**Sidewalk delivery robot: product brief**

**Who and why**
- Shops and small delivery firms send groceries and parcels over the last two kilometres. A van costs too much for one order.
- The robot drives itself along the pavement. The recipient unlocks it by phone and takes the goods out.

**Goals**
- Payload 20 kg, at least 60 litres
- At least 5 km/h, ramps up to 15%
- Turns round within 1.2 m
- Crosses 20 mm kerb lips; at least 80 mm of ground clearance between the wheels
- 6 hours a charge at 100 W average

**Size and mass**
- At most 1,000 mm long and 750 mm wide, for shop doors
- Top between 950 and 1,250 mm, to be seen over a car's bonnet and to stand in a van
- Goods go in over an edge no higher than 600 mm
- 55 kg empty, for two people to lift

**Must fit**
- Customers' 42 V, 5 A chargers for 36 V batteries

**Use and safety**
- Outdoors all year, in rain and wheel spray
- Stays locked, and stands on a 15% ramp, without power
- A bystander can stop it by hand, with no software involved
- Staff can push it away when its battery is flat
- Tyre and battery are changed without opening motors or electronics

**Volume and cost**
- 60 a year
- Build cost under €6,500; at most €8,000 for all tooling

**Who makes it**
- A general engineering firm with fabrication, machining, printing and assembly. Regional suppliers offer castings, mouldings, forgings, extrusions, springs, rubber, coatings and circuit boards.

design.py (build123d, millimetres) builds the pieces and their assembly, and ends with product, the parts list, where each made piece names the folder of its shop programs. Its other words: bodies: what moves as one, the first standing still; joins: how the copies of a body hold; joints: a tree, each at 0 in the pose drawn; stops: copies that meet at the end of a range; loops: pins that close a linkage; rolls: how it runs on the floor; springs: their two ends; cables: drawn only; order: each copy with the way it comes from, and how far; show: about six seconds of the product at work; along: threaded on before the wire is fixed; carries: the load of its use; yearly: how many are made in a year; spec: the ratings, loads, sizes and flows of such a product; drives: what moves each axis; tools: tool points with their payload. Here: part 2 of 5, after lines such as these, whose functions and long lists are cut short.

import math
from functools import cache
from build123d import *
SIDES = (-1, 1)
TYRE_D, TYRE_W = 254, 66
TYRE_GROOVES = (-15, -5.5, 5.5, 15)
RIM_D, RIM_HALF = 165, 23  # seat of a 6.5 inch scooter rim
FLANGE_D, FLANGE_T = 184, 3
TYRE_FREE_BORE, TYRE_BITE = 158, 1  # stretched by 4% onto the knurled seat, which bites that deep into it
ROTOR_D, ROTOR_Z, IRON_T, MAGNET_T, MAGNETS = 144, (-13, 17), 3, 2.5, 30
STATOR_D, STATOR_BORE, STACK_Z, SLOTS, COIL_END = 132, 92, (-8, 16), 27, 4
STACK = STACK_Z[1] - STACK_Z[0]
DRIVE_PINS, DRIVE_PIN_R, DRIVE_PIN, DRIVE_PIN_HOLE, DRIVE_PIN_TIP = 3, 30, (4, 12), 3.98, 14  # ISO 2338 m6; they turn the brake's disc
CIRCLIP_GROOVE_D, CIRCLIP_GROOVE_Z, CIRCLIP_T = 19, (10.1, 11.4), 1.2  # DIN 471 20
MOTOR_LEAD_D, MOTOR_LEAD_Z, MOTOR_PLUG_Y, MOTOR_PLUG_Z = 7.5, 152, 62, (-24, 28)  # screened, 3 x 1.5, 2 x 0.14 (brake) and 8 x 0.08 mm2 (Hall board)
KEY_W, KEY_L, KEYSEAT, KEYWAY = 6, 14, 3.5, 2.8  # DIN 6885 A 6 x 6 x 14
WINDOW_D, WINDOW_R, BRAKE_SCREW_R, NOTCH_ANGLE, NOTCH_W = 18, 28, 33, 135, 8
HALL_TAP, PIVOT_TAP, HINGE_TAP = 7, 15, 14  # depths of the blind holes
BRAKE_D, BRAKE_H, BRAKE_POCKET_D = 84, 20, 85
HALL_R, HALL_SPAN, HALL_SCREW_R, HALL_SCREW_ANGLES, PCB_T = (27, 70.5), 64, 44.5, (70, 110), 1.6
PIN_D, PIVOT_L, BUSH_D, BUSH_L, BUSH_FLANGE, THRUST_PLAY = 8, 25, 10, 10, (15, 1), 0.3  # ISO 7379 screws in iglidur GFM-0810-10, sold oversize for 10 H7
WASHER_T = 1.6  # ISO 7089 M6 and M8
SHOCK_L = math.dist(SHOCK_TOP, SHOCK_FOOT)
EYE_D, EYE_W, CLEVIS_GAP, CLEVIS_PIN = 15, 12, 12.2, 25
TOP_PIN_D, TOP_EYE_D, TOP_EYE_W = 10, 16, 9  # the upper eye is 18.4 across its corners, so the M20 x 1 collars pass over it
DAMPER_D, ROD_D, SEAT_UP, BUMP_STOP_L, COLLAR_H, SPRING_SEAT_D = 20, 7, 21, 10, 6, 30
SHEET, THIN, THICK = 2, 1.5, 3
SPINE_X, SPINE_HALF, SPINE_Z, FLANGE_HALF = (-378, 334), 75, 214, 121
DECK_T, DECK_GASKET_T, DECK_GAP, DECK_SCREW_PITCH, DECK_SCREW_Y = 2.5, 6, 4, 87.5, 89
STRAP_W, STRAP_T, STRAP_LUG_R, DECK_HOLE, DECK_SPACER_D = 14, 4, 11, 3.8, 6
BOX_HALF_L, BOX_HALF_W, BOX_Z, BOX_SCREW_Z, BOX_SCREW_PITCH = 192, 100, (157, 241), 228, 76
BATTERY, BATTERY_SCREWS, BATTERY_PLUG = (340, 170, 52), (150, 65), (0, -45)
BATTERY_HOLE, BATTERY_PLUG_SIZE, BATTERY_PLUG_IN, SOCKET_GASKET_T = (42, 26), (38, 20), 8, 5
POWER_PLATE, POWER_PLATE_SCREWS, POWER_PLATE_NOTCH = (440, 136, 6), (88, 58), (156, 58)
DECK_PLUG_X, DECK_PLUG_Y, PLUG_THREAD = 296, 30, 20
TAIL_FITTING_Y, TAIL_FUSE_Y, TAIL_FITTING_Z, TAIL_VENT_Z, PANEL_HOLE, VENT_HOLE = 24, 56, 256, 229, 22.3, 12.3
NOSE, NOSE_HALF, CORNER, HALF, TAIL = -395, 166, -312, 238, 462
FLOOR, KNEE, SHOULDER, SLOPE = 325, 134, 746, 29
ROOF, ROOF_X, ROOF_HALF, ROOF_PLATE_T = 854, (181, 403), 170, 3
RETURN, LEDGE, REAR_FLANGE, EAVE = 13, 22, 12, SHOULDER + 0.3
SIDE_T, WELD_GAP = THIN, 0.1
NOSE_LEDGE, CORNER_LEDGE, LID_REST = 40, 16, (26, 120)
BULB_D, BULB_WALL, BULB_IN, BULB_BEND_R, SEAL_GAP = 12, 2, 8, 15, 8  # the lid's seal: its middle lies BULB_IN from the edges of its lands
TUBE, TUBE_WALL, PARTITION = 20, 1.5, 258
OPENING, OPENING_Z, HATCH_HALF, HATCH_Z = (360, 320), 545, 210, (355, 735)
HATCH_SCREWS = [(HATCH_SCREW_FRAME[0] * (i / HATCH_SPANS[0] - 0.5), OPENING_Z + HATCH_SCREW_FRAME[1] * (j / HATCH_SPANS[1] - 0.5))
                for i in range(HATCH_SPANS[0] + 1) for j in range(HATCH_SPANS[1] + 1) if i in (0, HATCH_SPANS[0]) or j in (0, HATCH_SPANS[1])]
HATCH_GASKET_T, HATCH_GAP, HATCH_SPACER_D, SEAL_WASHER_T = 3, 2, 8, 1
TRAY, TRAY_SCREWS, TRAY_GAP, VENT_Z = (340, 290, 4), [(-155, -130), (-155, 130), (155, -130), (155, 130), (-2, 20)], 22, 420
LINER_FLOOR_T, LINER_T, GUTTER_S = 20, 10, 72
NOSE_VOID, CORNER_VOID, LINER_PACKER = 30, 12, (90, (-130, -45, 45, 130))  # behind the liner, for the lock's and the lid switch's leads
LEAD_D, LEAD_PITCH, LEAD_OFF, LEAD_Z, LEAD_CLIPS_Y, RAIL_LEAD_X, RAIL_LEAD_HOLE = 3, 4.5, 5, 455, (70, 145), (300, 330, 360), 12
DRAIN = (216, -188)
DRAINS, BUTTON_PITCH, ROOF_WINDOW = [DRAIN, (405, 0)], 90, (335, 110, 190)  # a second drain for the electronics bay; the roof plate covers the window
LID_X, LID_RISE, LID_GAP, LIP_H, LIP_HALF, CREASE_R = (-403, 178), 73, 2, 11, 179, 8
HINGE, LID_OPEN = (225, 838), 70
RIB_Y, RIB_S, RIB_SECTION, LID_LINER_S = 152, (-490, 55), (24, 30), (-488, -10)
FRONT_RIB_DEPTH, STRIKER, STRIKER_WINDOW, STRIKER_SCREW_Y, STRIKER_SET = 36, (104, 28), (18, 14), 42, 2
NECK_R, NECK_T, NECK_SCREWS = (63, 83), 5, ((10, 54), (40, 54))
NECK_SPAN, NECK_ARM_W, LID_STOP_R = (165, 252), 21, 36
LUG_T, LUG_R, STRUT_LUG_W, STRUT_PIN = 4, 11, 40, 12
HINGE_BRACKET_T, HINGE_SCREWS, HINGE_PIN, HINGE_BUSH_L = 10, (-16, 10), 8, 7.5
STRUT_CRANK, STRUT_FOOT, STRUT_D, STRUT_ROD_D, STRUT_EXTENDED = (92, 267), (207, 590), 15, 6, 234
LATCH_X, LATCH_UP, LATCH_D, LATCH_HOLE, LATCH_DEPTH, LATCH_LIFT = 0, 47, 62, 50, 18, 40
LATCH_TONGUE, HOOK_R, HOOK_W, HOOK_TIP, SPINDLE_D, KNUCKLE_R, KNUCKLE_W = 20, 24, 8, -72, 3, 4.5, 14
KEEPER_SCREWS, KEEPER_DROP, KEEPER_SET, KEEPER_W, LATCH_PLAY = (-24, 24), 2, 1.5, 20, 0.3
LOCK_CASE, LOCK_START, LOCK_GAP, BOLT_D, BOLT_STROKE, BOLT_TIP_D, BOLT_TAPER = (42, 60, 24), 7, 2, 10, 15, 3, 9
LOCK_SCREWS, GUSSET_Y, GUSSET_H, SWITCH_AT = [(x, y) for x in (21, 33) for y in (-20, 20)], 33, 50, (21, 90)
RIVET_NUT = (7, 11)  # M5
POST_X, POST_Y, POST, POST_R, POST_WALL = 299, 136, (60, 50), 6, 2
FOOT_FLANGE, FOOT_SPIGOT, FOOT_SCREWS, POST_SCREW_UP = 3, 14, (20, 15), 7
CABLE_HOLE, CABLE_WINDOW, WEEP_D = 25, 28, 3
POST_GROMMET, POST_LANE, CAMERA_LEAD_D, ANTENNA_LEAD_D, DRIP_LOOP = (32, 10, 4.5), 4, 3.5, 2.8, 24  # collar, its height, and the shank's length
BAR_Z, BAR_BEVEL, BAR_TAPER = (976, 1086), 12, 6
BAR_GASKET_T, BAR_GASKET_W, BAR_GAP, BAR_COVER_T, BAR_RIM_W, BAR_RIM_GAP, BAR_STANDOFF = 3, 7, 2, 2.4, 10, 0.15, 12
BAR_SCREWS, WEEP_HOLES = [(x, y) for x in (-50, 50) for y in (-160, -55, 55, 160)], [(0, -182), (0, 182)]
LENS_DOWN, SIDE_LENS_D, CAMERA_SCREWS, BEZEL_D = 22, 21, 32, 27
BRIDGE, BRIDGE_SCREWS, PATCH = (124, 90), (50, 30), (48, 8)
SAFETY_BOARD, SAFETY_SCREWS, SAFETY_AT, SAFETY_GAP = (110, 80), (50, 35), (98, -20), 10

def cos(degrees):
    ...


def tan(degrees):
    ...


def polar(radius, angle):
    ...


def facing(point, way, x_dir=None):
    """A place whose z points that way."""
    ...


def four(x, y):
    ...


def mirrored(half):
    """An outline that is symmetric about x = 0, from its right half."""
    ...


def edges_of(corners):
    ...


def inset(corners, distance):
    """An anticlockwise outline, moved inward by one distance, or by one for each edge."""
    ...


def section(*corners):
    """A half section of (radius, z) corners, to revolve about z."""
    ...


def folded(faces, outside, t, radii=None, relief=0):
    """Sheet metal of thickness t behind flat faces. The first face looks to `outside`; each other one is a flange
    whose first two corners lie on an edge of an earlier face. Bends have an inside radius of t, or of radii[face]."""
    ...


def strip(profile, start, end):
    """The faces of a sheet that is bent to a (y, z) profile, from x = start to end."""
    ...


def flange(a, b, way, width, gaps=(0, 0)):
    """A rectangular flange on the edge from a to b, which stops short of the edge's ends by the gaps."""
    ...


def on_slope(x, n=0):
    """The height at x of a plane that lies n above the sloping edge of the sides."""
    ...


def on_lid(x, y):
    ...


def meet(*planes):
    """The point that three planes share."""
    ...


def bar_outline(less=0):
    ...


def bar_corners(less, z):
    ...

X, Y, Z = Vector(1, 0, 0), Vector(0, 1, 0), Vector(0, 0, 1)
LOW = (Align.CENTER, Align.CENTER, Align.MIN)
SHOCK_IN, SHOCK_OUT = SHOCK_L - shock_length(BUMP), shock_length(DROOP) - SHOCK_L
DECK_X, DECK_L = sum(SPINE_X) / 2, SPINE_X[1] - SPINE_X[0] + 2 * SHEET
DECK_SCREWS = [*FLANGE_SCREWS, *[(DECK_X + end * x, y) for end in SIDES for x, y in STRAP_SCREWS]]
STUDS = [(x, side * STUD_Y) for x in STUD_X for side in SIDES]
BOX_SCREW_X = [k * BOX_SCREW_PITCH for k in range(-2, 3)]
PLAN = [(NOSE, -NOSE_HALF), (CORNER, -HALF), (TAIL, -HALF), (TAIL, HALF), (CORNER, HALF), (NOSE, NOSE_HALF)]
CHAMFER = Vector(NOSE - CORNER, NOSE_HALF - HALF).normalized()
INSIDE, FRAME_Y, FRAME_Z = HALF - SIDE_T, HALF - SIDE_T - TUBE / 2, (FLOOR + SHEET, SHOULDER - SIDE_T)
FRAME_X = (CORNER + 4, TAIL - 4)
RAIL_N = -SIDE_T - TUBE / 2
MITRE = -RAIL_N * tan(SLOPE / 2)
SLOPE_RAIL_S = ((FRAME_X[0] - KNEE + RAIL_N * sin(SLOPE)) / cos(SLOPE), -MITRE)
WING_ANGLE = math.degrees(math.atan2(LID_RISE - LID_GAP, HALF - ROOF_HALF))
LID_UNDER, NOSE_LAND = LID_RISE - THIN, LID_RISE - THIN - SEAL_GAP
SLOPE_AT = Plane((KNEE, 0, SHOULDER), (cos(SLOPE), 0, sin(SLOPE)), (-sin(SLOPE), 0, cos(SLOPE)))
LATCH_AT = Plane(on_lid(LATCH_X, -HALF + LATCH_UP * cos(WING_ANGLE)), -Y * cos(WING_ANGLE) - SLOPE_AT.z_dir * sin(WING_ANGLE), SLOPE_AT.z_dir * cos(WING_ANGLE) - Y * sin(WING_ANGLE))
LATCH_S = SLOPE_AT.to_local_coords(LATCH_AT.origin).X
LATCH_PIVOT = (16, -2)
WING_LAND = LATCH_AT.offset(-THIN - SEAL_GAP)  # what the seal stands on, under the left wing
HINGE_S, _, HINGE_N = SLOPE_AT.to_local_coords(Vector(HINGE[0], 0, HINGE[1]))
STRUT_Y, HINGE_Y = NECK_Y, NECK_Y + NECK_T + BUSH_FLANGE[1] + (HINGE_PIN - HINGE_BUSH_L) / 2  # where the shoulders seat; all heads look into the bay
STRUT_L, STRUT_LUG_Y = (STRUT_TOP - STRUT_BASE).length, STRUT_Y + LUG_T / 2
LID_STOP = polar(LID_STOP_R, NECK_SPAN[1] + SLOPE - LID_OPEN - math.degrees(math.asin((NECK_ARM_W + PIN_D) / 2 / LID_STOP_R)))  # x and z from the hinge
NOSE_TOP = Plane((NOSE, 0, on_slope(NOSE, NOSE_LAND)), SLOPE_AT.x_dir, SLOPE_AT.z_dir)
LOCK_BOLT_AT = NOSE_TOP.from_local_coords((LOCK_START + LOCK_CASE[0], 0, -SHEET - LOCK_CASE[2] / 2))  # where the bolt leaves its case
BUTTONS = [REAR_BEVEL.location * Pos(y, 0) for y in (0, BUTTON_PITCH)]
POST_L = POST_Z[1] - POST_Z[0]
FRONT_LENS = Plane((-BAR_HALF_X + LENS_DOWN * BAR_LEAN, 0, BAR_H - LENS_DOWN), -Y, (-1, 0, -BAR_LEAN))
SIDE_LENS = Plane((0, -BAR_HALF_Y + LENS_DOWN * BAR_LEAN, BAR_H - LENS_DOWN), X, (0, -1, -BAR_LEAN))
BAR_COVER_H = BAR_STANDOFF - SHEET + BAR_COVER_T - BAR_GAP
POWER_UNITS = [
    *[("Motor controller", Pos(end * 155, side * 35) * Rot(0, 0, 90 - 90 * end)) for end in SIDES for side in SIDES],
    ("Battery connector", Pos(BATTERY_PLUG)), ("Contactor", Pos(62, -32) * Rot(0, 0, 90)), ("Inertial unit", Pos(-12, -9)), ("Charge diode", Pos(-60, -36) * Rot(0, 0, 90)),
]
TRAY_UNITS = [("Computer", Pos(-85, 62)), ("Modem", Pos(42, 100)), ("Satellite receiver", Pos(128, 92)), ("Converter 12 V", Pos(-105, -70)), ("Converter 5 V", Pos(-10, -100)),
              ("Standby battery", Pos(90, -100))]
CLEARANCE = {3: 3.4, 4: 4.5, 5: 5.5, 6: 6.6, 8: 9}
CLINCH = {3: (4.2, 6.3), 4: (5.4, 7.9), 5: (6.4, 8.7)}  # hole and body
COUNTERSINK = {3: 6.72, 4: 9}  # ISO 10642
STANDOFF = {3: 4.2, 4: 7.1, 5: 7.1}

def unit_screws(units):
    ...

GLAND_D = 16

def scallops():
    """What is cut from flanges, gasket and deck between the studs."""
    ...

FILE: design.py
@cache
def make_battery_tray():
    (bottom, top), wall = BOX_Z, BOX_HALF_W - 2 * THIN - 0.5
    end_wall = mirrored([(wall, bottom), (wall, top), (SPINE_HALF + 1, top), (SPINE_HALF + 1, SPINE_Z - 1)])
    with BuildPart() as tray:
        add(folded([
            [(x, y, bottom) for x, y in mirrored([(BOX_HALF_L, -BOX_HALF_W), (BOX_HALF_L, BOX_HALF_W)])],
            *[flange((-BOX_HALF_L, y, bottom), (BOX_HALF_L, y, bottom), Z, top - bottom - 2, (3.5, 3.5)) for y in (-BOX_HALF_W, BOX_HALF_W)],
            *[[(side * BOX_HALF_L, y, z) for y, z in end_wall[-1:] + end_wall[:-1]] for side in SIDES]], -Z, THIN))
        with Locations([facing((x, 0, BOX_SCREW_Z), Y) for x in BOX_SCREW_X]):
            Hole(6 / 2)
        with Locations(four(*BATTERY_SCREWS)):
            Hole(CLEARANCE[5] / 2)
    return tray.part


@cache
def make_socket_gasket():
    """Sponge round the battery's plug, squeezed by 30% against the spine's floor."""
    with BuildPart() as gasket:
        with BuildSketch():
            RectangleRounded(BATTERY_HOLE[0] + 20, BATTERY_HOLE[1] + 20, 10)
            RectangleRounded(*BATTERY_HOLE, 4, mode=Mode.SUBTRACT)
        extrude(amount=SOCKET_GASKET_T)
    return gasket.part


def deck_outline():
    with BuildSketch() as outline:
        with Locations((DECK_X, 0)):
            RectangleRounded(DECK_L, 2 * FLANGE_HALF, 4)
        add(scallops(), mode=Mode.SUBTRACT)
    return outline.sketch


@cache
def make_deck():
    """The spine's cover, screwed down all round, flush under the body's floor."""
    with BuildPart() as deck:
        extrude(deck_outline(), amount=DECK_T)
        with Locations([(x, y, DECK_T) for x, y in DECK_SCREWS]):
            CounterSinkHole(DECK_HOLE / 2, COUNTERSINK[3] / 2, counter_sink_angle=90)
        with Locations(STUDS):
            Hole(7.5 / 2)
        with Locations([(DECK_PLUG_X, side * DECK_PLUG_Y) for side in SIDES]):
            Hole(PLUG_THREAD / 2 + 0.2)
    return deck.part


@cache
def make_deck_gasket():
    """Sponge, squeezed by a third to the height of the spacers in its holes."""
    with BuildPart() as gasket:
        with BuildSketch():
            add(deck_outline())
            with Locations((DECK_X, 0)):
                RectangleRounded(DECK_L - 2 * STRAP_W, 2 * (SPINE_HALF + SHEET), 8, mode=Mode.SUBTRACT)
                with Locations([(end * (DECK_L / 2 - STRAP_LUG_R - 1), 0) for end in SIDES]):
                    Circle(STRAP_LUG_R)
            with Locations(DECK_SCREWS):
                Circle(DECK_SPACER_D / 2 + 0.2, mode=Mode.SUBTRACT)
            with Locations(STUDS):
                Circle(12.4 / 2, mode=Mode.SUBTRACT)
        extrude(amount=DECK_GASKET_T)
    return gasket.part


POWER_PLATE_TAPS = [(*tuple(p.position)[:2], 4) for p in unit_screws(POWER_UNITS)] + [(x, y, 5) for x, y in four(*POWER_PLATE_SCREWS)]


@cache
def make_power_plate():
    """Spreads the controllers' heat into the spine's floor. It is bedded in thermal silicone, which also seals the screw holes under it."""
    with BuildPart() as plate:
        with BuildSketch():
            RectangleRounded(*POWER_PLATE[:2], 6)
            with Locations((0, POWER_PLATE[1] / 2)):
                RectangleRounded(POWER_PLATE_NOTCH[0], 2 * POWER_PLATE_NOTCH[1], 10, mode=Mode.SUBTRACT)
            with Locations(BATTERY_PLUG):
                RectangleRounded(*BATTERY_HOLE, 4, mode=Mode.SUBTRACT)
            for x, y, d in POWER_PLATE_TAPS:
                with Locations((x, y)):
                    Circle(d / 2, mode=Mode.SUBTRACT)
        extrude(amount=POWER_PLATE[2])
    return plate.part


# ---------------------------------------------------------------- body frame

TUBE_R = 2.5
TUBES = {  # length along the middle, and the bevel of each end
    "floor rail": (FRAME_X[1] - FRAME_X[0], 0, 0),
    "cross tube": (2 * FRAME_Y - TUBE, 0, 0),
    "pillar": (FRAME_Z[1] - FRAME_Z[0] - 2 * TUBE, 0, 0),
    "top rail": (FRAME_X[1] - KNEE - MITRE, -SLOPE / 2, 0),
    "slope rail": (SLOPE_RAIL_S[1] - SLOPE_RAIL_S[0], SLOPE, SLOPE / 2),
    "stub": (on_slope(FRAME_X[0] + TUBE / 2, -SIDE_T - TUBE) - FRAME_Z[0] - TUBE, 0, SLOPE),
}
TOP_RAIL_HOLES = [x - KNEE - MITRE for x in RAIL_LEAD_X]
KEEPER_HOLES = [LATCH_S + s - SLOPE_RAIL_S[0] for s in KEEPER_SCREWS]


def tube(kind):
    length, start, end = TUBES[kind]
    with BuildPart() as piece:
        with BuildSketch(Plane.YZ.offset(-TUBE)):
            RectangleRounded(TUBE, TUBE, TUBE_R)
            RectangleRounded(TUBE - 2 * TUBE_WALL, TUBE - 2 * TUBE_WALL, TUBE_R - TUBE_WALL, mode=Mode.SUBTRACT)
        extrude(amount=length + 2 * TUBE)
        split(bisect_by=Plane((0, 0, 0), z_dir=(1, 0, -tan(start))), keep=Keep.TOP)
        split(bisect_by=Plane((length, 0, 0), z_dir=(1, 0, -tan(end))), keep=Keep.BOTTOM)
    return piece.part


@cache
def make_floor_rail():
    return tube("floor rail")


@cache
def make_cross_tube():
    return tube("cross tube")


@cache
def make_frame_pillar():
    return tube("pillar")


@cache
def make_top_rail():
    """Drilled from below, so that it serves either side: the lock's and the lid switch's leads come through the right one."""
    with BuildPart() as rail:
        add(tube("top rail"))
        with Locations([facing((x, 0, -TUBE / 2), -Z) for x in TOP_RAIL_HOLES]):
            Hole(RAIL_LEAD_HOLE / 2, TUBE_WALL)
    return rail.part


@cache
def make_front_stub():
    return tube("stub")


@cache
def make_slope_rail():
    """Drilled through both walls, so that it serves either side."""
    with BuildPart() as rail:
        add(tube("slope rail"))
        with Locations([facing((s, 0, -KEEPER_DROP), Y) for s in KEEPER_HOLES]):
            Hole(RIVET_NUT[0] / 2)
    return rail.part


# ---------------------------------------------------------------- body shell

ROOF_HOLES = [(POST_X + x, side * POST_Y + y) for side in SIDES for x, y in four(*FOOT_SCREWS)]
HINGE_HOLES = [(HINGE[0] + x, side * (HINGE_Y + HINGE_BRACKET_T / 2)) for side in SIDES for x in HINGE_SCREWS]
CHAMFER_TOP = [meet(WING_LAND, Plane.YZ.offset(p.X), Plane.XZ.offset(p.Y)) for p in (Vector(NOSE, NOSE_HALF) - CHAMFER * 4, Vector(CORNER, HALF) + CHAMFER * (RETURN + WELD_GAP))]
SEAM = Vector(on_lid(KNEE - 2, -HALF)) - Vector(on_lid(LID_X[1], -ROOF_HALF))  # along the left wing's rear edge
STUD_HOLE = 6.2  # for the thread of a shoulder screw
CORNER_WAY = WING_LAND.z_dir.cross(CHAMFER_TOP[1] - CHAMFER_TOP[0]).normalized()  # square to the left chamfer's top edge, into the bay
GUTTER_FRONT = Plane(SLOPE_AT.from_local_coords((GUTTER_S, 0, 0)), z_dir=SLOPE_AT.x_dir)
GUTTER_EDGE = Plane(meet(WING_LAND, SLOPE_AT.offset(NOSE_LAND), GUTTER_FRONT), z_dir=WING_LAND.z_dir.cross(SEAM))  # of its left wing, facing back


@cache
def make_right_side():
    """The two top flanges meet at the knee, over the rails' mitre; that seam and the corner reliefs are welded shut and dressed."""
    a, b, c, d, e = [Vector(x, HALF, z) for x, z in ((CORNER, FLOOR), (TAIL, FLOOR), (TAIL, SHOULDER), (KNEE, SHOULDER), (CORNER, on_slope(CORNER)))]
    with BuildPart() as side:
        add(folded([[a, b, c, d, e], flange(a, e, CHAMFER, RETURN, (0, 4)), flange(b, c, -Y, REAR_FLANGE, (0, 3.5)),
                    flange(c, d, -Y, LEDGE, (3.5, SIDE_T)), flange(d, e, -Y, LEDGE, (SIDE_T, 4.5))], Y, SIDE_T))
    return side.part


@cache
def make_left_side():
    with BuildPart() as side:
        add(mirror(make_right_side(), Plane.XZ, mode=Mode.PRIVATE))
    return side.part


@cache
def make_nose():
    """The front with both chamfers. Their three top flanges carry the lid's seal; the gaps between them, and to the sides' ledges, are welded shut and dressed."""
    top, (knee, seam) = NOSE_TOP.origin.Z, CHAMFER_TOP
    edge, rail, wall = Plane(knee, z_dir=CORNER_WAY), Plane.YZ.offset(FRAME_X[0] - 1), Plane.XZ.offset(HALF - 4)
    step, inner = edge.offset(4), edge.offset(CORNER_LEDGE)
    corner = [knee, seam, seam + CORNER_WAY * 4, *[meet(WING_LAND, *pair) for pair in ((step, wall), (wall, rail), (rail, inner), (inner, Plane.XZ.offset(NOSE_HALF)))]]
    with BuildPart() as nose:
        add(folded([
            [(NOSE, y, z) for y, z in mirrored([(NOSE_HALF, FLOOR), (NOSE_HALF, top)])],
            *[[(NOSE, s * NOSE_HALF, FLOOR), (NOSE, s * NOSE_HALF, top - 6), *[(p.X, -s * p.Y, p.Z) for p in (knee, seam)], (seam.X, -s * seam.Y, FLOOR)] for s in SIDES],
            flange((NOSE, -NOSE_HALF, top), (NOSE, NOSE_HALF, top), SLOPE_AT.x_dir, NOSE_LEDGE, (2.5, 2.5)),
            *[[(p.X, -s * p.Y, p.Z) for p in corner] for s in SIDES]], -X, SHEET))
        with Locations(NOSE_TOP), Locations([(LID_REST[0], side * LID_REST[1]) for side in SIDES]):
            Hole(CLINCH[5][0] / 2, SHEET)
        with Locations(NOSE_TOP), Locations(LOCK_SCREWS):
            Hole(CLEARANCE[4] / 2, SHEET)
        with Locations(NOSE_TOP), Locations(SWITCH_AT):
            Hole(8.4 / 2, SHEET)
    return nose.part


@cache
def make_lock_gusset():
    """Two of them tie the nose's flange to its wall beside the lock. Drawn flat: x as in the robot, y up."""
    (x, _, z), (near, far) = NOSE_TOP.origin, [NOSE_TOP.from_local_coords((s, 0, -SHEET)) for s in (8, NOSE_LEDGE - 2)]
    with BuildPart() as gusset:
        with BuildSketch():
            Polygon((x + SHEET, z - GUSSET_H), (x + 8, z - GUSSET_H), (far.X + 3, far.Z - 6), (far.X, far.Z), (near.X, near.Z), (x + SHEET, z - 8), align=None)
        extrude(amount=SHEET / 2, both=True)
    return gusset.part


@cache
def make_body_floor():
    with BuildPart() as floor:
        with BuildSketch() as outline:
            Polygon(*inset(PLAN, [SHEET, SIDE_T, THIN, SIDE_T, SHEET, SHEET]), align=None)
            fillet(outline.vertices(), 3)
            with Locations((DECK_PLUG_X, 0)):
                RectangleRounded(30, 2 * DECK_PLUG_Y + 30, 8, mode=Mode.SUBTRACT)
            with Locations(DRAINS):
                Circle(PLUG_THREAD / 2 + 0.2, mode=Mode.SUBTRACT)
            with Locations(STUDS):
                Circle(6 / 2, mode=Mode.SUBTRACT)
        extrude(amount=SHEET)
    return floor.part


@cache
def make_roof_cap():
    """The flat roof, two shoulders and the rear bevel; the two seams between them are welded shut and dressed."""
    front, back = ROOF_X
    with BuildPart() as cap:
        add(folded([
            [(x, y, ROOF) for y, x in mirrored([(ROOF_HALF, front), (ROOF_HALF, back)])],
            *[[(front, s * ROOF_HALF, ROOF), (back - 2, s * ROOF_HALF, ROOF), (TAIL - 2, s * HALF, EAVE), (KNEE + 2, s * HALF, EAVE)] for s in SIDES],
            [(back, 2 - ROOF_HALF, ROOF), (back, ROOF_HALF - 2, ROOF), (TAIL, HALF - 2, EAVE), (TAIL, 2 - HALF, EAVE)]], Z, THIN))
        with Locations([(x, y, ROOF) for x, y in ROOF_HOLES]):
            Hole(CLINCH[5][0] / 2)
        with Locations([(x, y, ROOF) for x, y in HINGE_HOLES]):
            Hole(CLEARANCE[4] / 2, THIN)
        with BuildSketch(Plane.XY.offset(ROOF)):
            with Locations((ROOF_WINDOW[0], 0)):
                RectangleRounded(*ROOF_WINDOW[1:], 15)
        extrude(amount=-THIN, mode=Mode.SUBTRACT)
        with Locations([(POST_X, side * POST_Y, ROOF) for side in SIDES]):
            Hole(CABLE_WINDOW / 2)
        with Locations(BUTTONS):
            Hole(PANEL_HOLE / 2, THIN)  # stop button and brake release key switch
    return cap.part


@cache
def make_roof_plate():
    with BuildPart() as plate:
        with BuildSketch():
            with Locations((sum(ROOF_X) / 2 + 1, 0)):
                RectangleRounded(ROOF_X[1] - ROOF_X[0] - 4, 2 * ROOF_HALF - 2, 3)
            with Locations(ROOF_HOLES):
                Circle(CLEARANCE[5] / 2, mode=Mode.SUBTRACT)
            with Locations([(POST_X, side * POST_Y) for side in SIDES]):
                Circle(CABLE_WINDOW / 2, mode=Mode.SUBTRACT)
        extrude(amount=ROOF_PLATE_T)
        with Locations([(x, y, ROOF_PLATE_T) for x, y in HINGE_HOLES]):
            CounterSinkHole(CLEARANCE[4] / 2, COUNTERSINK[4] / 2, counter_sink_angle=90)
    return plate.part


@cache
def make_rear_wall():
    """Welded all round: its top edge meets the inner corner of the roof's bevel, and the bead fills the vee."""
    with BuildPart() as wall:
        with BuildSketch():
            with Locations((0, FLOOR)):
                Rectangle(2 * (HALF - REAR_FLANGE - WELD_GAP), EAVE - THIN / 2 - FLOOR, align=(Align.CENTER, Align.MIN))
            with Locations((0, OPENING_Z)):
                RectangleRounded(*OPENING, 15, mode=Mode.SUBTRACT)
            with Locations(HATCH_SCREWS):
                Circle(CLINCH[4][0] / 2, mode=Mode.SUBTRACT)
        extrude(amount=THIN)
    return wall.part


@cache
def make_hatch():
    with BuildPart() as hatch:
        with BuildSketch():
            with Locations((0, sum(HATCH_Z) / 2)):
                RectangleRounded(2 * HATCH_HALF, HATCH_Z[1] - HATCH_Z[0], 4)
            with Locations(HATCH_SCREWS):
                Circle(CLEARANCE[4] / 2, mode=Mode.SUBTRACT)
            with Locations((0, VENT_Z)):
                Circle(VENT_HOLE / 2, mode=Mode.SUBTRACT)
        extrude(amount=THIN)
    return hatch.part


@cache
def make_hatch_gasket():
    """Sponge, squeezed by a third to the height of the spacers in its holes."""
    with BuildPart() as gasket:
        with BuildSketch():
            with Locations((0, OPENING_Z)):
                RectangleRounded(OPENING[0] + 56, OPENING[1] + 56, 10)
                RectangleRounded(OPENING[0] + 4, OPENING[1] + 4, 17, mode=Mode.SUBTRACT)
            with Locations(HATCH_SCREWS):
                Circle(HATCH_SPACER_D / 2 + 0.2, mode=Mode.SUBTRACT)
        extrude(amount=HATCH_GASKET_T)
    return gasket.part


@cache
def make_partition():
    """Between the cargo bay and the electronics; notched for the rails, welded along its foot, and closed with seam sealer elsewhere."""
    rail, (low, high) = FRAME_Y - TUBE / 2 - 0.5, FRAME_Z
    with BuildPart() as wall:
        with BuildSketch():
            Polygon(*mirrored([(rail, low), (rail, low + TUBE + 0.5), (INSIDE - 3, low + TUBE + 0.5), (INSIDE - 3, high - TUBE - 0.5), (rail, high - TUBE - 0.5),
                               (rail, SHOULDER + 1), (HALF - 3, SHOULDER + 1), (ROOF_HALF - 2, ROOF - THIN)]), align=None)
            with Locations([(y, OPENING_Z + z) for y, z in TRAY_SCREWS]):
                Circle(STANDOFF[5] / 2, mode=Mode.SUBTRACT)
            with Locations([(side * STRUT_LUG_Y, STRUT_FOOT[1]) for side in SIDES]):
                Rectangle(LUG_T + 1, STRUT_LUG_W + 1, mode=Mode.SUBTRACT)
        extrude(amount=THIN)
    return wall.part


@cache
def make_gutter():
    """Follows the lid under its seam, welded to roof and shoulders and, at its feet, to the sides' ledges. The seal stands on it and is its front wall,
    lid open or shut: rain runs down behind it onto the ledge outside the seal, and over the edge at the knee."""
    land, roof = SLOPE_AT.offset(NOSE_LAND), Plane.XY.offset(ROOF - THIN)
    shoulder = Plane((0, -HALF, EAVE), z_dir=(0, EAVE - ROOF, HALF - ROOF_HALF)).offset(-THIN - 0.4)
    foot = THIN * cos(WING_ANGLE)
    level, slope = Plane.XY.offset(SHOULDER + foot * cos(SLOPE)), SLOPE_AT.offset(foot)
    crease = [meet(WING_LAND, land, plane) for plane in (GUTTER_FRONT, roof)]
    wing = [*crease, *[meet(WING_LAND, *pair) for pair in ((roof.offset(-0.4), shoulder), (shoulder, level), (level, slope), (slope, GUTTER_EDGE))]]
    with BuildPart() as gutter:
        add(folded([[(p.X, side * p.Y, p.Z) for side in SIDES for p in crease[::side]], *[[(p.X, side * p.Y, p.Z) for p in wing] for side in SIDES]], Z, THIN))
    return gutter.part


def lug(reach, width):
    """A plate about its pin hole, which widens toward x = reach."""
    with BuildSketch() as outline:
        Circle(LUG_R)
        Polygon(polar(LUG_R, -105), (reach - 3, -width / 2), (reach, -width / 2), (reach, width / 2), (reach - 3, width / 2), polar(LUG_R, 105), align=None)
        Circle(STUD_HOLE / 2, mode=Mode.SUBTRACT)
    return outline.sketch


@cache
def make_hinge_bracket():
    """Screwed under the roof, x upward. It carries the hinge pin, and a second pin that stops the gooseneck's arm before the strut is fully out."""
    reach, stop, back = ROOF - THIN - HINGE[1], LID_STOP[::-1], HINGE_SCREWS[1] + 8
    with BuildPart() as bracket:
        with BuildSketch():
            Polygon((-LUG_R, back), (stop[0] - LUG_R, stop[1]), stop, (reach, stop[1] + 13), (reach, back), align=None)
            with Locations(stop):
                Circle(LUG_R)
            with Locations((0, 0), stop):
                Circle(6 / 2, mode=Mode.SUBTRACT)
        extrude(amount=HINGE_BRACKET_T / 2, both=True)
        with Locations([facing((reach, y, 0), X) for y in HINGE_SCREWS]):
            Hole(4 / 2, HINGE_TAP)
    return bracket.part


@cache
def make_strut_bracket():
    """Its fork passes through the partition, and is welded round a cross tube."""
    reach = PARTITION + THIN - STRUT_FOOT[0]
    with BuildPart() as bracket:
        with BuildSketch():
            add(lug(reach, STRUT_LUG_W))
            with Locations((reach, 0)):
                Rectangle(TUBE - 3, STRUT_LUG_W, align=(Align.MIN, Align.CENTER))
                Rectangle(TUBE, TUBE + 0.4, align=(Align.MIN, Align.CENTER), mode=Mode.SUBTRACT)
        extrude(amount=LUG_T / 2, both=True)
    return bracket.part


TRAY_TAPS = [(*tuple(p.position)[:2], 4) for p in unit_screws(TRAY_UNITS)]
TRAY_WINDOWS = [(SAFETY_AT, (84, 80)), ((90, -102), (78, 62)), ((42, 104), (60, 60)), ((-75, 124), (136, 24)), ((-97, -122), (92, 28)), ((-10, -102), (38, 62)), ((127, 106), (36, 58)),
                ((-85, 61), (124, 82)), ((-61, -14), (194, 48)), ((-105, -73), (70, 50)), ((80, 47), (156, 36))]
SAFETY_HOLES = [(SAFETY_AT[0] + x, SAFETY_AT[1] + y) for x, y in four(*SAFETY_SCREWS)]


@cache
def make_computer_tray():
    with BuildPart() as tray:
        with BuildSketch():
            RectangleRounded(*TRAY[:2], 8)
            for x, y, d in [*TRAY_TAPS, *[(*p, CLEARANCE[5]) for p in TRAY_SCREWS], *[(*p, STANDOFF[3]) for p in SAFETY_HOLES]]:
                with Locations((x, y)):
                    Circle(d / 2, mode=Mode.SUBTRACT)
            for at, size in TRAY_WINDOWS:
                with Locations(at):
                    RectangleRounded(*size, 8, mode=Mode.SUBTRACT)
        extrude(amount=TRAY[2])
    return tray.part


@cache
def make_safety_board():
    with BuildPart() as board:
        with BuildSketch():
            Rectangle(*SAFETY_BOARD)
            with Locations(four(*SAFETY_SCREWS)):
                Circle(3.2 / 2, mode=Mode.SUBTRACT)
        extrude(amount=PCB_T)
    return board.part


# ---------------------------------------------------------------- liner and seals

BAY_HALF, BAY_BACK, BAY_Z = FRAME_Y - TUBE / 2 - 0.5, PARTITION - LINER_T, FRAME_Z[0] + LINER_FLOOR_T
BAY_FRONT, LINER_FRONT_HALF = NOSE + SHEET + NOSE_VOID, 178
LINER_CORNER = (44, 82)  # where it starts and ends along the chamfer


@cache
def make_liner_floor():
    with BuildPart() as board:
        with BuildSketch():
            Polygon(*inset(PLAN, SHEET + 1), align=None)
            with Locations((PARTITION - 0.5, 0)):
                Rectangle(2 * TAIL, 2 * BAY_HALF, align=(Align.MAX, Align.CENTER), mode=Mode.INTERSECT)
            with Locations(((DRAIN[0] + PARTITION) / 2, DRAIN[1] - 10)):
                RectangleRounded(PARTITION - DRAIN[0] + 40, 60, 10, mode=Mode.SUBTRACT)
        extrude(amount=LINER_FLOOR_T)
    return board.part


@cache
def make_liner_side():
    """Notched for the keeper on the left."""
    def edge(s, n):
        p = SLOPE_AT.from_local_coords((s, 0, n))
        return p.X, p.Z
    with BuildPart() as board:
        with BuildSketch():
            Polygon((CORNER - 8, BAY_Z), (BAY_BACK, BAY_Z), (BAY_BACK, FRAME_Z[1] - 70), edge(LATCH_S + 130, -50), edge(LATCH_S - 50, -50), edge(LATCH_S - 50, -12),
                    (CORNER - 8, on_slope(CORNER - 8, -12)), align=None)
        extrude(amount=LINER_T)
    return board.part


@cache
def make_liner_back():
    with BuildPart() as board:
        with BuildSketch():
            with Locations((0, BAY_Z)):
                Rectangle(2 * BAY_HALF, FRAME_Z[1] - BAY_Z, align=(Align.CENTER, Align.MIN))
            with Locations([(side * STRUT_LUG_Y, STRUT_FOOT[1]) for side in SIDES]):
                RectangleRounded(16, STRUT_LUG_W + 8, 4, mode=Mode.SUBTRACT)
        extrude(amount=LINER_T)
    return board.part


@cache
def make_liner_front():
    """Stands on four packers, up under the edge of the nose's flange, and shuts the leads off from the cargo; notched for the lock."""
    top = on_slope(BAY_FRONT, NOSE_LAND - SHEET) - BAY_Z - 0.5
    with BuildPart() as board:
        Box(2 * LINER_FRONT_HALF, top, LINER_T, align=(Align.CENTER, Align.MIN, Align.MIN))
        with BuildSketch():
            with Locations((0, top)):
                RectangleRounded(2 * GUSSET_Y + 6, 2 * (LOCK_CASE[2] + 6), 2)
        extrude(amount=LINER_T, mode=Mode.SUBTRACT)
    return board.part

@cache
def make_liner_packer():
    """Cut from the floor's board. Drawn flat: x as in the robot, y up."""
    with BuildPart() as block:
        Box(NOSE_VOID, LINER_PACKER[0], LINER_FLOOR_T, align=(Align.MIN, Align.MIN, Align.CENTER))
    return block.part


@cache
def make_liner_corner():
    with BuildPart() as board:
        Box(LINER_CORNER[1] - LINER_CORNER[0], on_slope(CORNER, 14) - BAY_Z, LINER_T, align=(Align.CENTER, Align.MIN, Align.MIN))
    return board.part


BULB_UP = SEAL_GAP - BULB_D / 2 + THIN - 0.1  # of the bulb's middle over its land, as drawn


@cache
def make_lid_seal():
    """One endless bulb, stuck to nose, ledges and gutter, so that it keeps the rain out with the lid open too. The shut lid squeezes it by 4, a third.
    That takes 0.04 N a mm: 25 N m about the hinge, of which the lid's weight gives 7, and 27 N at the lock's bolt the rest."""
    # It is drawn round and free, with its squeeze sunk into lid and land
    top, wing, ledge = (plane.offset(BULB_UP) for plane in (SLOPE_AT.offset(NOSE_LAND), WING_LAND, SLOPE_AT))
    front, back = Plane(NOSE_TOP.origin, z_dir=SLOPE_AT.x_dir).offset(BULB_IN), GUTTER_FRONT.offset(BULB_IN - 1)
    chamfer = Plane(CHAMFER_TOP[0], z_dir=CORNER_WAY).offset(BULB_IN)
    knee, shoulder = meet(top, wing, front), meet(top, wing, back)
    half = [meet(top, front, Plane.XZ), knee, meet(wing, ledge, chamfer), meet(wing, ledge, Plane(shoulder, z_dir=GUTTER_EDGE.z_dir)), shoulder, meet(top, back, Plane.XZ)]
    with BuildPart() as seal:
        with BuildLine() as middle:
            FilletPolyline(*half, radius=BULB_BEND_R)
        with BuildSketch(Plane(half[0], z_dir=-Y)):
            Circle(BULB_D / 2)
            Circle(BULB_D / 2 - BULB_WALL, mode=Mode.SUBTRACT)
        sweep(path=middle.wire())
        mirror(about=Plane.XZ)
    return seal.part


# ---------------------------------------------------------------- lid


@cache
def make_lid():
    """A centre panel with two wings, and a lip over the nose."""
    front, back = LID_X
    lip = on_lid(front, 0)[2] - LIP_H
    with BuildPart() as lid:
        add(folded([
            [on_lid(x, y) for y, x in mirrored([(ROOF_HALF, front), (ROOF_HALF, back)])],
            *[[on_lid(front + 2, s * ROOF_HALF), on_lid(back, s * ROOF_HALF), on_lid(KNEE - 2, s * HALF), on_lid(CORNER - 6, s * HALF), on_lid(front + 2, s * LIP_HALF)] for s in SIDES],
            [on_lid(front, 3 - ROOF_HALF), on_lid(front, ROOF_HALF - 3), (front, LIP_HALF - 2, lip), (front, 2 - LIP_HALF, lip)]],
            Z, THIN, {1: CREASE_R, 2: CREASE_R}))
        with Locations(LATCH_AT):
            Hole(LATCH_HOLE / 2 + 0.2, 5)
    return lid.part


@cache
def make_right_rib():
    """An angle bonded under the lid, in the slope's frame."""
    width, depth = RIB_SECTION
    with BuildPart() as rib:
        add(folded(strip([(RIB_Y - width, LID_UNDER), (RIB_Y, LID_UNDER), (RIB_Y, LID_UNDER - depth)], *RIB_S), Z, SHEET))
        with Locations([facing((s, RIB_Y, n), Y) for s, n in NECK_SCREWS]):
            Hole(CLINCH[5][0] / 2, SHEET)
    return rib.part


STRIKER_S, _, BOLT_N = SLOPE_AT.to_local_coords(LOCK_BOLT_AT + SLOPE_AT.x_dir * LOCK_GAP)


@cache
def make_front_rib():
    """An angle bonded across the lid, in the slope's frame; it carries the striker, and the lock's bolt goes on through its window."""
    width, face = RIB_SECTION[0], STRIKER_S + SHEET
    with BuildPart() as rib:
        add(folded([[(face, -RIB_Y, LID_UNDER), (face, RIB_Y, LID_UNDER), (face + width, RIB_Y, LID_UNDER), (face + width, -RIB_Y, LID_UNDER)],
                    flange((face, -RIB_Y, LID_UNDER), (face, RIB_Y, LID_UNDER), -Z, FRONT_RIB_DEPTH)], Z, SHEET))
        with BuildSketch(Plane.YZ.offset(face)):
            with Locations((0, BOLT_N + 1)):
                RectangleRounded(STRIKER_WINDOW[0] + 2, STRIKER_WINDOW[1] + 2 * STRIKER_SET, 3)
            with Locations([(side * STRIKER_SCREW_Y, BOLT_N) for side in SIDES]):
                Circle(CLINCH[5][0] / 2)
        extrude(amount=SHEET, mode=Mode.SUBTRACT)
    return rib.part


@cache
def make_striker():
    """Drawn flat about the lock's bolt, y up. The bolt's taper rides on the window's lower edge and draws the lid's nose down; the slots set how far."""
    with BuildPart() as striker:
        with BuildSketch():
            with Locations((0, 1)):
                RectangleRounded(*STRIKER, 4)
            with Locations((0, -BOLT_D / 2 - LATCH_PLAY)):
                RectangleRounded(*STRIKER_WINDOW, 3, align=(Align.CENTER, Align.MIN), mode=Mode.SUBTRACT)
            with Locations([(side * STRIKER_SCREW_Y, 0) for side in SIDES]):
                SlotCenterToCenter(2 * STRIKER_SET, CLEARANCE[5], rotation=90, mode=Mode.SUBTRACT)
        extrude(amount=SHEET)
    return striker.part


@cache
def make_left_rib():
    with BuildPart() as rib:
        add(mirror(make_right_rib(), Plane.XZ, mode=Mode.PRIVATE))
    return rib.part


@cache
def make_gooseneck():
    """About the hinge pin, x up the slope: it swings round the gutter, and its ear takes the strut."""
    inner, outer = NECK_R
    (start, end), ear, bar = NECK_SPAN, STRUT_CRANK[1] - SLOPE, outer - inner
    with BuildPart() as neck:
        with BuildSketch():
            with BuildLine():
                middle = CenterArc((0, 0), (inner + outer) / 2, start, end - start)
            SlotArc(middle, bar)
            with Locations(polar((inner + outer) / 4, end)):
                SlotCenterToCenter((inner + outer) / 2, NECK_ARM_W, rotation=end)
            with Locations(polar(((inner + outer) / 2 + STRUT_CRANK[0]) / 2, ear)):
                SlotCenterToCenter(STRUT_CRANK[0] - (inner + outer) / 2, bar - 2, rotation=ear)
            with Locations((NECK_SCREWS[0][0] - HINGE_S - 10, NECK_SCREWS[0][1] - HINGE_N)):
                SlotOverall(HINGE_S - NECK_SCREWS[0][0] + 8 - inner, 19, align=(Align.MIN, Align.CENTER))
            Circle(BUSH_D / 2, mode=Mode.SUBTRACT)
            with Locations(polar(STRUT_CRANK[0], ear)):
                Circle(STUD_HOLE / 2, mode=Mode.SUBTRACT)
            with Locations([(s - HINGE_S, n - HINGE_N) for s, n in NECK_SCREWS]):
                Circle(CLEARANCE[5] / 2, mode=Mode.SUBTRACT)
        extrude(amount=NECK_T)
    return neck.part


@cache
def make_lid_liner():
    with BuildPart() as board:
        with BuildSketch():
            RectangleRounded(LID_LINER_S[1] - LID_LINER_S[0], 2 * (RIB_Y - RIB_SECTION[0] - 2), 10)
        extrude(amount=LINER_T)
    return board.part


KEEPER_AT = Plane(SLOPE_AT.from_local_coords((LATCH_S, TUBE / 2 - FRAME_Y, RAIL_N)), SLOPE_AT.x_dir, SLOPE_AT.z_dir)


@cache
def make_keeper():
    """Lies on the left slope rail's inner face (y = 0), and the latch's hook snaps under its finger. The slots set the latch's play."""
    heel, toe = [KEEPER_AT.to_local_coords(LATCH_AT.from_local_coords((LATCH_PIVOT[0] + x, 0, LATCH_PIVOT[1] + z))) for x, z in (polar(HOOK_R, -90), polar(HOOK_R, HOOK_TIP))]
    along, half = (heel - toe).normalized(), KEEPER_SCREWS[1] + 10
    tip = heel - along * 1.2 + X.cross(along) * (SHEET + LATCH_PLAY)
    reach = tip.Y / along.Y
    root = tip.Z - reach * along.Z
    with BuildPart() as keeper:
        add(folded([[(x, 0, z) for x, z in mirrored([(half, -TUBE / 2), (half, root)])], flange((-KEEPER_W / 2, 0, root), (KEEPER_W / 2, 0, root), along, reach)], -Y, SHEET))
        with BuildSketch(Plane.XZ):
            with Locations([(s, -KEEPER_DROP) for s in KEEPER_SCREWS]):
                SlotCenterToCenter(2 * KEEPER_SET, CLEARANCE[5], rotation=90)
        extrude(amount=-SHEET, mode=Mode.SUBTRACT)
    return keeper.part


# ---------------------------------------------------------------- camera bar

BAR_SEAM = 0.7  # each edge stops short of the corner, which the weld fills
POST_SCREWS = [((POST[0] / 2, 0), X), ((-POST[0] / 2, 0), -X), ((0, POST[1] / 2), Y), ((0, -POST[1] / 2), -Y)]


@cache
def make_post():
    with BuildPart() as post:
        with BuildSketch():
            RectangleRounded(*POST, POST_R)
            RectangleRounded(POST[0] - 2 * POST_WALL, POST[1] - 2 * POST_WALL, POST_R - POST_WALL, mode=Mode.SUBTRACT)
        extrude(amount=POST_L)
        with Locations([facing((0, 0, z), way) for z in (POST_SCREW_UP, POST_L - POST_SCREW_UP) for way in (X, Y)]):
            Hole(CLEARANCE[4] / 2)
        with Locations(facing((POST[0] / 2, 0, FOOT_SPIGOT + WEEP_D / 2), X)):
            Hole(WEEP_D / 2, POST_WALL)  # drains the post over its foot
    return post.part


def foot_outlines():
    """The flange, and the spigot that goes into the post."""
    return RectangleRounded(POST[0] + 8, POST[1] + 8, POST_R + 2), RectangleRounded(POST[0] - 2 * POST_WALL - 0.4, POST[1] - 2 * POST_WALL - 0.4, POST_R - POST_WALL + 0.5)


@cache
def make_post_foot():
    plate, spigot = foot_outlines()
    with BuildPart() as foot:
        extrude(plate, amount=-FOOT_FLANGE)
        extrude(spigot, amount=FOOT_SPIGOT)
        Hole(CABLE_HOLE / 2)
        with Locations(four(*FOOT_SCREWS)):
            Hole(CLEARANCE[5] / 2)
        with Locations([facing((0, 0, POST_SCREW_UP), way) for way in (X, Y)]):
            Hole(4 / 2)
    return foot.part


@cache
def make_bar_wall():
    """Half of the bar's wall: the long face, two chamfers and one end. The other half is the same piece turned round."""
    low, high = bar_corners(BAR_TAPER, BAR_Z[0] + BAR_BEVEL), bar_corners(0, BAR_Z[1])

    def face(root, tip, short=0):
        return [low[root], high[root], *[p[tip] + (p[root] - p[tip]).normalized() * short for p in (high, low)]]
    with BuildPart() as wall:
        add(folded([face(5, 6), face(6, 7), face(7, 0, BAR_SEAM), face(5, 4, BAR_SEAM)], -X, THIN))
        with Locations(FRONT_LENS):
            Hole(PANEL_HOLE / 2, 5)
        with Locations(SIDE_LENS):
            Hole(SIDE_LENS_D / 2 + 0.2, 5)
            with Locations(four(CAMERA_SCREWS / 2, CAMERA_SCREWS / 2)):
                Hole(CLEARANCE[3] / 2, 5)
    return wall.part


@cache
def make_bar_base():
    """An eight-sided dish."""
    low, high = bar_corners(BAR_TAPER + BAR_BEVEL, BAR_Z[0]), bar_corners(BAR_TAPER + BAR_SEAM, BAR_Z[0] + BAR_BEVEL - BAR_SEAM)
    with BuildPart() as base:
        bevels = []
        for (a, b), (d, c) in zip(edges_of(low), edges_of(high)):
            along = (b - a).normalized()
            bevels.append([a + along * 2, b - along * 2, c - along * BAR_SEAM, d + along * BAR_SEAM])
        add(folded([low, *bevels], -Z, THIN))
        with Locations([(0, side * POST_Y) for side in SIDES]):
            Hole(CABLE_WINDOW / 2)
            with Locations(four(*FOOT_SCREWS)):
                Hole(CLINCH[5][0] / 2)
        with Locations(WEEP_HOLES):
            Hole(WEEP_D / 2)
    return base.part


@cache
def make_antenna_bridge():
    """Ground plane of the satellite antenna, screwed on top of the rim, just under the plastic cover."""
    with BuildPart() as bridge:
        with BuildSketch():
            RectangleRounded(*BRIDGE, 6)
            Circle(10 / 2, mode=Mode.SUBTRACT)
            with Locations(four(*BRIDGE_SCREWS)):
                Circle(CLEARANCE[4] / 2, mode=Mode.SUBTRACT)
        extrude(amount=THIN)
    return bridge.part


def bar_cover_form(less, skirt=0):
    """The cover's outside, or with less = its thickness, the room under it; skirt carries the slope on downward."""
    slant = less * math.sqrt(2)
    with BuildPart() as form:
        with BuildSketch(Plane.XY.offset(-skirt)):
            Polygon(*bar_outline(slant - skirt), align=None)
        with BuildSketch(Plane.XY.offset(BAR_COVER_H - less)):
            Polygon(*bar_outline(slant + BAR_COVER_H - less), align=None)
        loft(ruled=True)
        fillet(form.edges().group_by(Axis.Z)[-1], 4 - less)
    return form.part


@cache
def make_bar_cover():
    with BuildPart() as cover:
        add(bar_cover_form(0))
        add(bar_cover_form(BAR_COVER_T), mode=Mode.SUBTRACT)
        with BuildSketch():
            Polygon(*bar_outline(0.35), align=None)
        extrude(amount=BAR_COVER_H, mode=Mode.INTERSECT)
        with Locations(BAR_SCREWS):
            Hole(CLEARANCE[4] / 2)
    return cover.part


@cache
def make_bar_gasket():
    """Sponge, stuck on the rim, and squeezed by a third when the cover lies on its standoffs."""
    with BuildPart() as gasket:
        with BuildSketch():
            Polygon(*bar_outline(0.5), align=None)
            Polygon(*bar_outline(0.5 + BAR_GASKET_W), align=None, mode=Mode.SUBTRACT)
        extrude(amount=BAR_GASKET_T)
    return gasket.part


@cache
def make_bar_rim():
    """Welded into the top of the walls: it holds them to their outline, and gives the gasket a flat land and the cover's screws their lugs."""
    with BuildPart() as rim:
        with BuildSketch():
            Polygon(*bar_outline(THIN + BAR_RIM_GAP), align=None)
            Polygon(*bar_outline(THIN + BAR_RIM_W), align=None, mode=Mode.SUBTRACT)
            with Locations([(x + math.copysign(4, x), y) for x, y in BAR_SCREWS + four(*BRIDGE_SCREWS)]):
                RectangleRounded(24, 16, 7)
            with Locations(four(*BRIDGE_SCREWS)):
                Circle(CLINCH[4][0] / 2, mode=Mode.SUBTRACT)
            with Locations(BAR_SCREWS):
                Circle(STANDOFF[4] / 2, mode=Mode.SUBTRACT)
        extrude(amount=SHEET)
    return rim.part


# ---------------------------------------------------------------- bought: standard parts

HEADS = {"cap": {8: (13, 8)}, "button": {3: (5.7, 1.65), 4: (7.6, 2.2), 5: (9.5, 2.75)}}
LOCK_NUTS = {6: (10, 5.2, 7), 8: (13, 6.8, 9.2)}  # across flats, height of the hexagon, height in all


@cache
def make_screw(d, length, kind="button"):
    head, high = HEADS[kind][d]
    crown = [(head / 2, high * 0.9), (head * 0.45, high)] if kind == "cap" else [(head / 2, high * 0.15), (head * 0.45, high * 0.4), (head * 0.22, high)]
    with BuildPart() as screw:
        revolve(section((0, -length), (d * 0.38, -length), (d / 2, d * 0.12 - length), (d / 2, 0), (head / 2, 0), *crown, (0, high)), Axis.Z)
        with BuildSketch(Plane.XY.offset(high)):
            RegularPolygon(d * (0.375 if kind == "cap" else 0.3), 6, major_radius=False)
        extrude(amount=-high / 2, mode=Mode.SUBTRACT)
    return screw.part


@cache
def make_countersunk_screw(d, length):
    """ISO 10642; z = 0 is the top of its head."""
    r, head = d / 2, 1.12 * d
    with BuildPart() as screw:
        revolve(section((0, -length), (0.8 * r, -length), (r, 0.2 * r - length), (r, r - head), (head, 0), (0, 0)), Axis.Z)
        with BuildSketch():
            RegularPolygon(d / 4 + 0.25, 6, major_radius=False)
        extrude(amount=-0.45 * d, mode=Mode.SUBTRACT)
    return screw.part


SHOULDER_SCREWS = {8: (6, 11, 13, 5.5), 10: (8, 13, 16, 7)}  # ISO 7379: thread, its length, head, its height


@cache
def make_shoulder_screw(length, d=PIN_D):
    """z = 0 where the shoulder seats."""
    r, (m, long, head, high) = d / 2 - 0.01, SHOULDER_SCREWS[d]
    with BuildPart() as screw:
        revolve(section((0, -long), (0.4 * m, -long), (m / 2, 0.1 * m - long), (m / 2, 0), (r, 0), (r, length), (head / 2, length), (head / 2, length + high - 0.5),
                        (head / 2 - 0.5, length + high), (0, length + high)), Axis.Z)
        with BuildSketch(Plane.XY.offset(length + high)):
            RegularPolygon(d / 4, 6, major_radius=False)
        extrude(amount=-3, mode=Mode.SUBTRACT)
    return screw.part


@cache
def make_nut(d, flats, high, crown=0):
    with BuildPart() as nut:
        with BuildSketch():
            RegularPolygon(flats / 2, 6, major_radius=False)
        extrude(amount=high)
        if crown:
            Cylinder(flats * 0.45, crown, align=LOW)
        Hole(d / 2)
    return nut.part


def make_lock_nut(d):
    return make_nut(d, *LOCK_NUTS[d])


@cache
def make_ring(outside, bore, start, end, edge=0):
    """Washers, bearing rings, standoffs and the like."""
    with BuildPart() as ring:
        revolve(section((bore / 2, start), (outside / 2, start), (outside / 2, end), (bore / 2, end)), Axis.Z)
        if edge:
            chamfer(ring.edges().filter_by(GeomType.CIRCLE), edge)
    return ring.part


def make_washer():
    """ISO 7089 M6."""
    return make_ring(12, 6.4, 0, WASHER_T)


@cache
def make_circlip():
    """DIN 471 20, as it sits in its groove."""
    with BuildPart() as clip:
        with BuildSketch():
            with Locations((0, -0.5)):
                Circle(CIRCLIP_GROOVE_D / 2 + 2.1)
            with Locations([(side * 3.2, CIRCLIP_GROOVE_D / 2 + 1.4) for side in SIDES]):
                Circle(2.4)
                Circle(1, mode=Mode.SUBTRACT)
            Circle(CIRCLIP_GROOVE_D / 2, mode=Mode.SUBTRACT)
            Rectangle(2, CIRCLIP_GROOVE_D, align=(Align.CENTER, Align.MIN), mode=Mode.SUBTRACT)
        extrude(amount=CIRCLIP_T)
    return clip.part


@cache
def make_rod(d, start, end):
    """Clinch studs, dowel pins and set screws."""
    with BuildPart() as rod:
        with Locations((0, 0, start)):
            Cylinder(d / 2, end - start, align=LOW)
    return rod.part


@cache
def make_clinch_nut(d):
    (hole, outside), high = CLINCH[d], min(d / 2, 2)
    with BuildPart() as nut:
        revolve(section((d / 2, -0.9), (hole / 2, -0.9), (hole / 2, 0), (outside / 2, 0), (outside / 2, high), (d / 2, high)), Axis.Z)
    return nut.part


@cache
def make_gland():
    with BuildPart() as gland:
        revolve(section((MOTOR_LEAD_D / 2, -8), (GLAND_D / 2, -8), (GLAND_D / 2, 0), (9.5, 0), (9.5, 3.5), (7.6, 3.5), (7.6, 5.5), (10.6, 5.5), (10.6, 20), (7.6, 25), (MOTOR_LEAD_D / 2, 25)), Axis.Z)
    return gland.part


@cache
def make_grommet():
    """Grips its lead."""
    r, lead = RAIL_LEAD_HOLE / 2, LEAD_D / 2
    with BuildPart() as grommet:
        revolve(section((lead, -2), (r, -2), (r + 1.2, 0), (r, 0), (r, TUBE_WALL), (r + 1.2, TUBE_WALL), (r + 1.2, TUBE_WALL + 2), (lead, TUBE_WALL + 2)), Axis.Z)
    return grommet.part


POST_LEADS = {"front camera": ((-POST_LANE, POST_LANE), CAMERA_LEAD_D), "side camera": ((POST_LANE, -POST_LANE), CAMERA_LEAD_D),
              "cellular": ((-POST_LANE, -POST_LANE), ANTENNA_LEAD_D), "satellite": ((POST_LANE, POST_LANE), ANTENNA_LEAD_D)}


@cache
def make_post_grommet(leads):
    """Shuts a foot's bore round the leads, with a collar that stands over any water; it is split, to go over leads that have their plugs."""
    collar, height, shank = POST_GROMMET
    with BuildPart() as grommet:
        revolve(section((0, -shank), (CABLE_HOLE / 2 - 0.5, -shank), (CABLE_HOLE / 2, 1 - shank), (CABLE_HOLE / 2, 0), (collar / 2, 0), (collar / 2, 2), (CABLE_HOLE / 2 - 2, height), (0, height)), Axis.Z)
        for lane, d in list(POST_LEADS.values())[:leads]:
            with Locations(lane):
                Hole(d / 2)
    return grommet.part


@cache
def make_lead_clip():
    """z = 0 is its sticky back; three leads run along x."""
    with BuildPart() as clip:
        Box(20, 20, 1.5, align=LOW)
        Box(8, 2 * LEAD_PITCH + LEAD_D + 4, LEAD_OFF + LEAD_D, align=LOW)
        with BuildSketch(Plane.YZ):
            with Locations((0, LEAD_OFF)):
                SlotCenterToCenter(2 * LEAD_PITCH, LEAD_D)
        extrude(amount=4, both=True, mode=Mode.SUBTRACT)
    return clip.part


@cache
def make_bush(length=BUSH_L):
    bore, (flange_d, flange_t) = PIN_D / 2 + 0.02, BUSH_FLANGE
    with BuildPart() as bush:
        revolve(section((bore, 0), (flange_d / 2, 0), (flange_d / 2, flange_t), (BUSH_D / 2, flange_t), (BUSH_D / 2, length - 0.5), (BUSH_D / 2 - 0.3, length), (bore, length)), Axis.Z)
    return bush.part


@cache
def make_key():
    with BuildPart() as key:
        with BuildSketch(Plane.XZ):
            SlotOverall(KEY_L, KEY_W, rotation=90)
        extrude(amount=-KEY_W)
    return key.part


@cache
def make_o_ring(bore, cord):
    with BuildPart() as ring:
        Torus((bore + cord) / 2, cord / 2)
    return ring.part


# ---------------------------------------------------------------- bought: wheel parts


@cache
def make_tyre():
    """Airless and ribbed, arched over the rim's well; drawn stretched, as it sits."""
    seat, crown, half = RIM_D / 2 - TYRE_BITE, TYRE_D / 2, TYRE_W / 2
    with BuildPart() as tyre:
        with BuildSketch(Plane.XZ):
            with BuildLine():
                Polyline((FLANGE_D / 2 + 1, RIM_HALF), (seat, RIM_HALF), (seat, 13), (97, 13))
                ThreePointArc((97, 13), (110, 0), (97, -13))
                Polyline((97, -13), (seat, -13), (seat, -RIM_HALF), (FLANGE_D / 2 + 1, -RIM_HALF))
                wall = [(FLANGE_D / 2 + 1, RIM_HALF), (97, 28.5), (107, half), (117, 28), (124, 16)]
                Spline(*wall, (crown, 0), *[(r, -z) for r, z in reversed(wall)])
            make_face()
            with Locations([(crown - z * z / 130, z) for z in TYRE_GROOVES]):
                SlotOverall(6, 2, mode=Mode.SUBTRACT)
        revolve(axis=Axis.Z)
    return tyre.part


@cache
def make_stator():
    r, yoke = STATOR_D / 2, STATOR_BORE / 2 + 5
    with BuildPart() as stack:
        with BuildSketch(Plane.XY.offset(STACK_Z[0])):
            Circle(r)
            Circle(r - 2.5, mode=Mode.SUBTRACT)
            with PolarLocations(r, SLOTS, 180 / SLOTS):
                Rectangle(8, 2.4, mode=Mode.SUBTRACT)
            with PolarLocations((yoke + r) / 2 - 1, SLOTS):
                Rectangle(r - yoke, 6)
            Circle(yoke)
            Circle(STATOR_BORE / 2, mode=Mode.SUBTRACT)
        extrude(amount=STACK)
        chamfer(stack.edges().filter_by(GeomType.CIRCLE).group_by(SortBy.RADIUS)[0], 0.5)
    return stack.part


@cache
def make_winding():
    """A coil on each tooth, and the ring of leads that joins them."""
    start = STATOR_BORE / 2 + 5.5
    with BuildPart() as coil:
        with BuildSketch(Plane((start, 0, sum(STACK_Z) / 2), Y, X)):
            Polygon(*mirrored([(3, -STACK / 2 - COIL_END), (5.5, -STACK / 2 - 2), (5.5, STACK / 2 + 2), (3, STACK / 2 + COIL_END)]), align=None)
            Rectangle(6, STACK, mode=Mode.SUBTRACT)
        extrude(amount=11)
    with BuildPart() as winding:
        with PolarLocations(0, SLOTS):
            add(coil.part)
        add(make_ring(2 * start + 8, 2 * start + 2, -15, STACK_Z[0] - COIL_END + 0.5))
    return winding.part


@cache
def make_rotor():
    bore = ROTOR_D / 2 - IRON_T
    with BuildPart() as rotor:
        with BuildSketch(Plane.XY.offset(ROTOR_Z[0])):
            Circle(ROTOR_D / 2)
            Circle(bore - MAGNET_T, mode=Mode.SUBTRACT)
            with PolarLocations(bore - MAGNET_T, MAGNETS):
                Rectangle(2 * MAGNET_T, 1.4, mode=Mode.SUBTRACT)
        extrude(amount=ROTOR_Z[1] - ROTOR_Z[0])
        chamfer(rotor.edges().filter_by(GeomType.CIRCLE).group_by(SortBy.RADIUS)[-1], 0.5)
    return rotor.part


@cache
def make_brake():
    """Coil, springs and armature, with the end plate that the disc is pressed against."""
    r = BRAKE_D / 2
    with BuildPart() as brake:
        revolve(section((18, 0), (r, 0), (r, BRAKE_H), (34, BRAKE_H), (34, 17.6), (r - 2, 17.6), (r - 2, 13.4), (18, 13.4)), Axis.Z)
        with PolarLocations(BRAKE_SCREW_R, 3, 30):
            Cylinder(4 / 2, 9, align=LOW, mode=Mode.SUBTRACT)
    return brake.part


@cache
def make_brake_disc():
    """Its holes take the drive pins wherever it lies in the brake."""
    with BuildPart() as disc:
        add(make_ring(BRAKE_D - 5, 46, 13.5, 17.5))
        with PolarLocations(DRIVE_PIN_R, DRIVE_PINS):
            Hole(DRIVE_PIN[0] / 2 + 0.6)
    return disc.part


# ---------------------------------------------------------------- bought: dampers and gas struts, along z from one eye


def eye(z, width=EYE_W, d=EYE_D, pin=PIN_D):
    return Pos(0, 0, z) * Rot(0, 90, 0) * make_ring(d, pin + 0.05, -width / 2, width / 2)


DAMPER_END = SHOCK_L - SEAT_UP - BUMP_STOP_L - SHOCK_IN


@cache
def make_damper_body():
    r, bore, rod = DAMPER_D / 2, DAMPER_D / 2 - 2, ROD_D / 2 + 0.04
    with BuildPart() as body:
        revolve(section((0, 6), (4.4, 6), (4.4, 9), (r - 1, 12), (r, 14), (r, DAMPER_END), (rod, DAMPER_END), (rod, DAMPER_END - 6), (bore, DAMPER_END - 6), (bore, 40), (0, 40)), Axis.Z)
        add(eye(0, TOP_EYE_W, TOP_EYE_D, TOP_PIN_D))
    return body.part
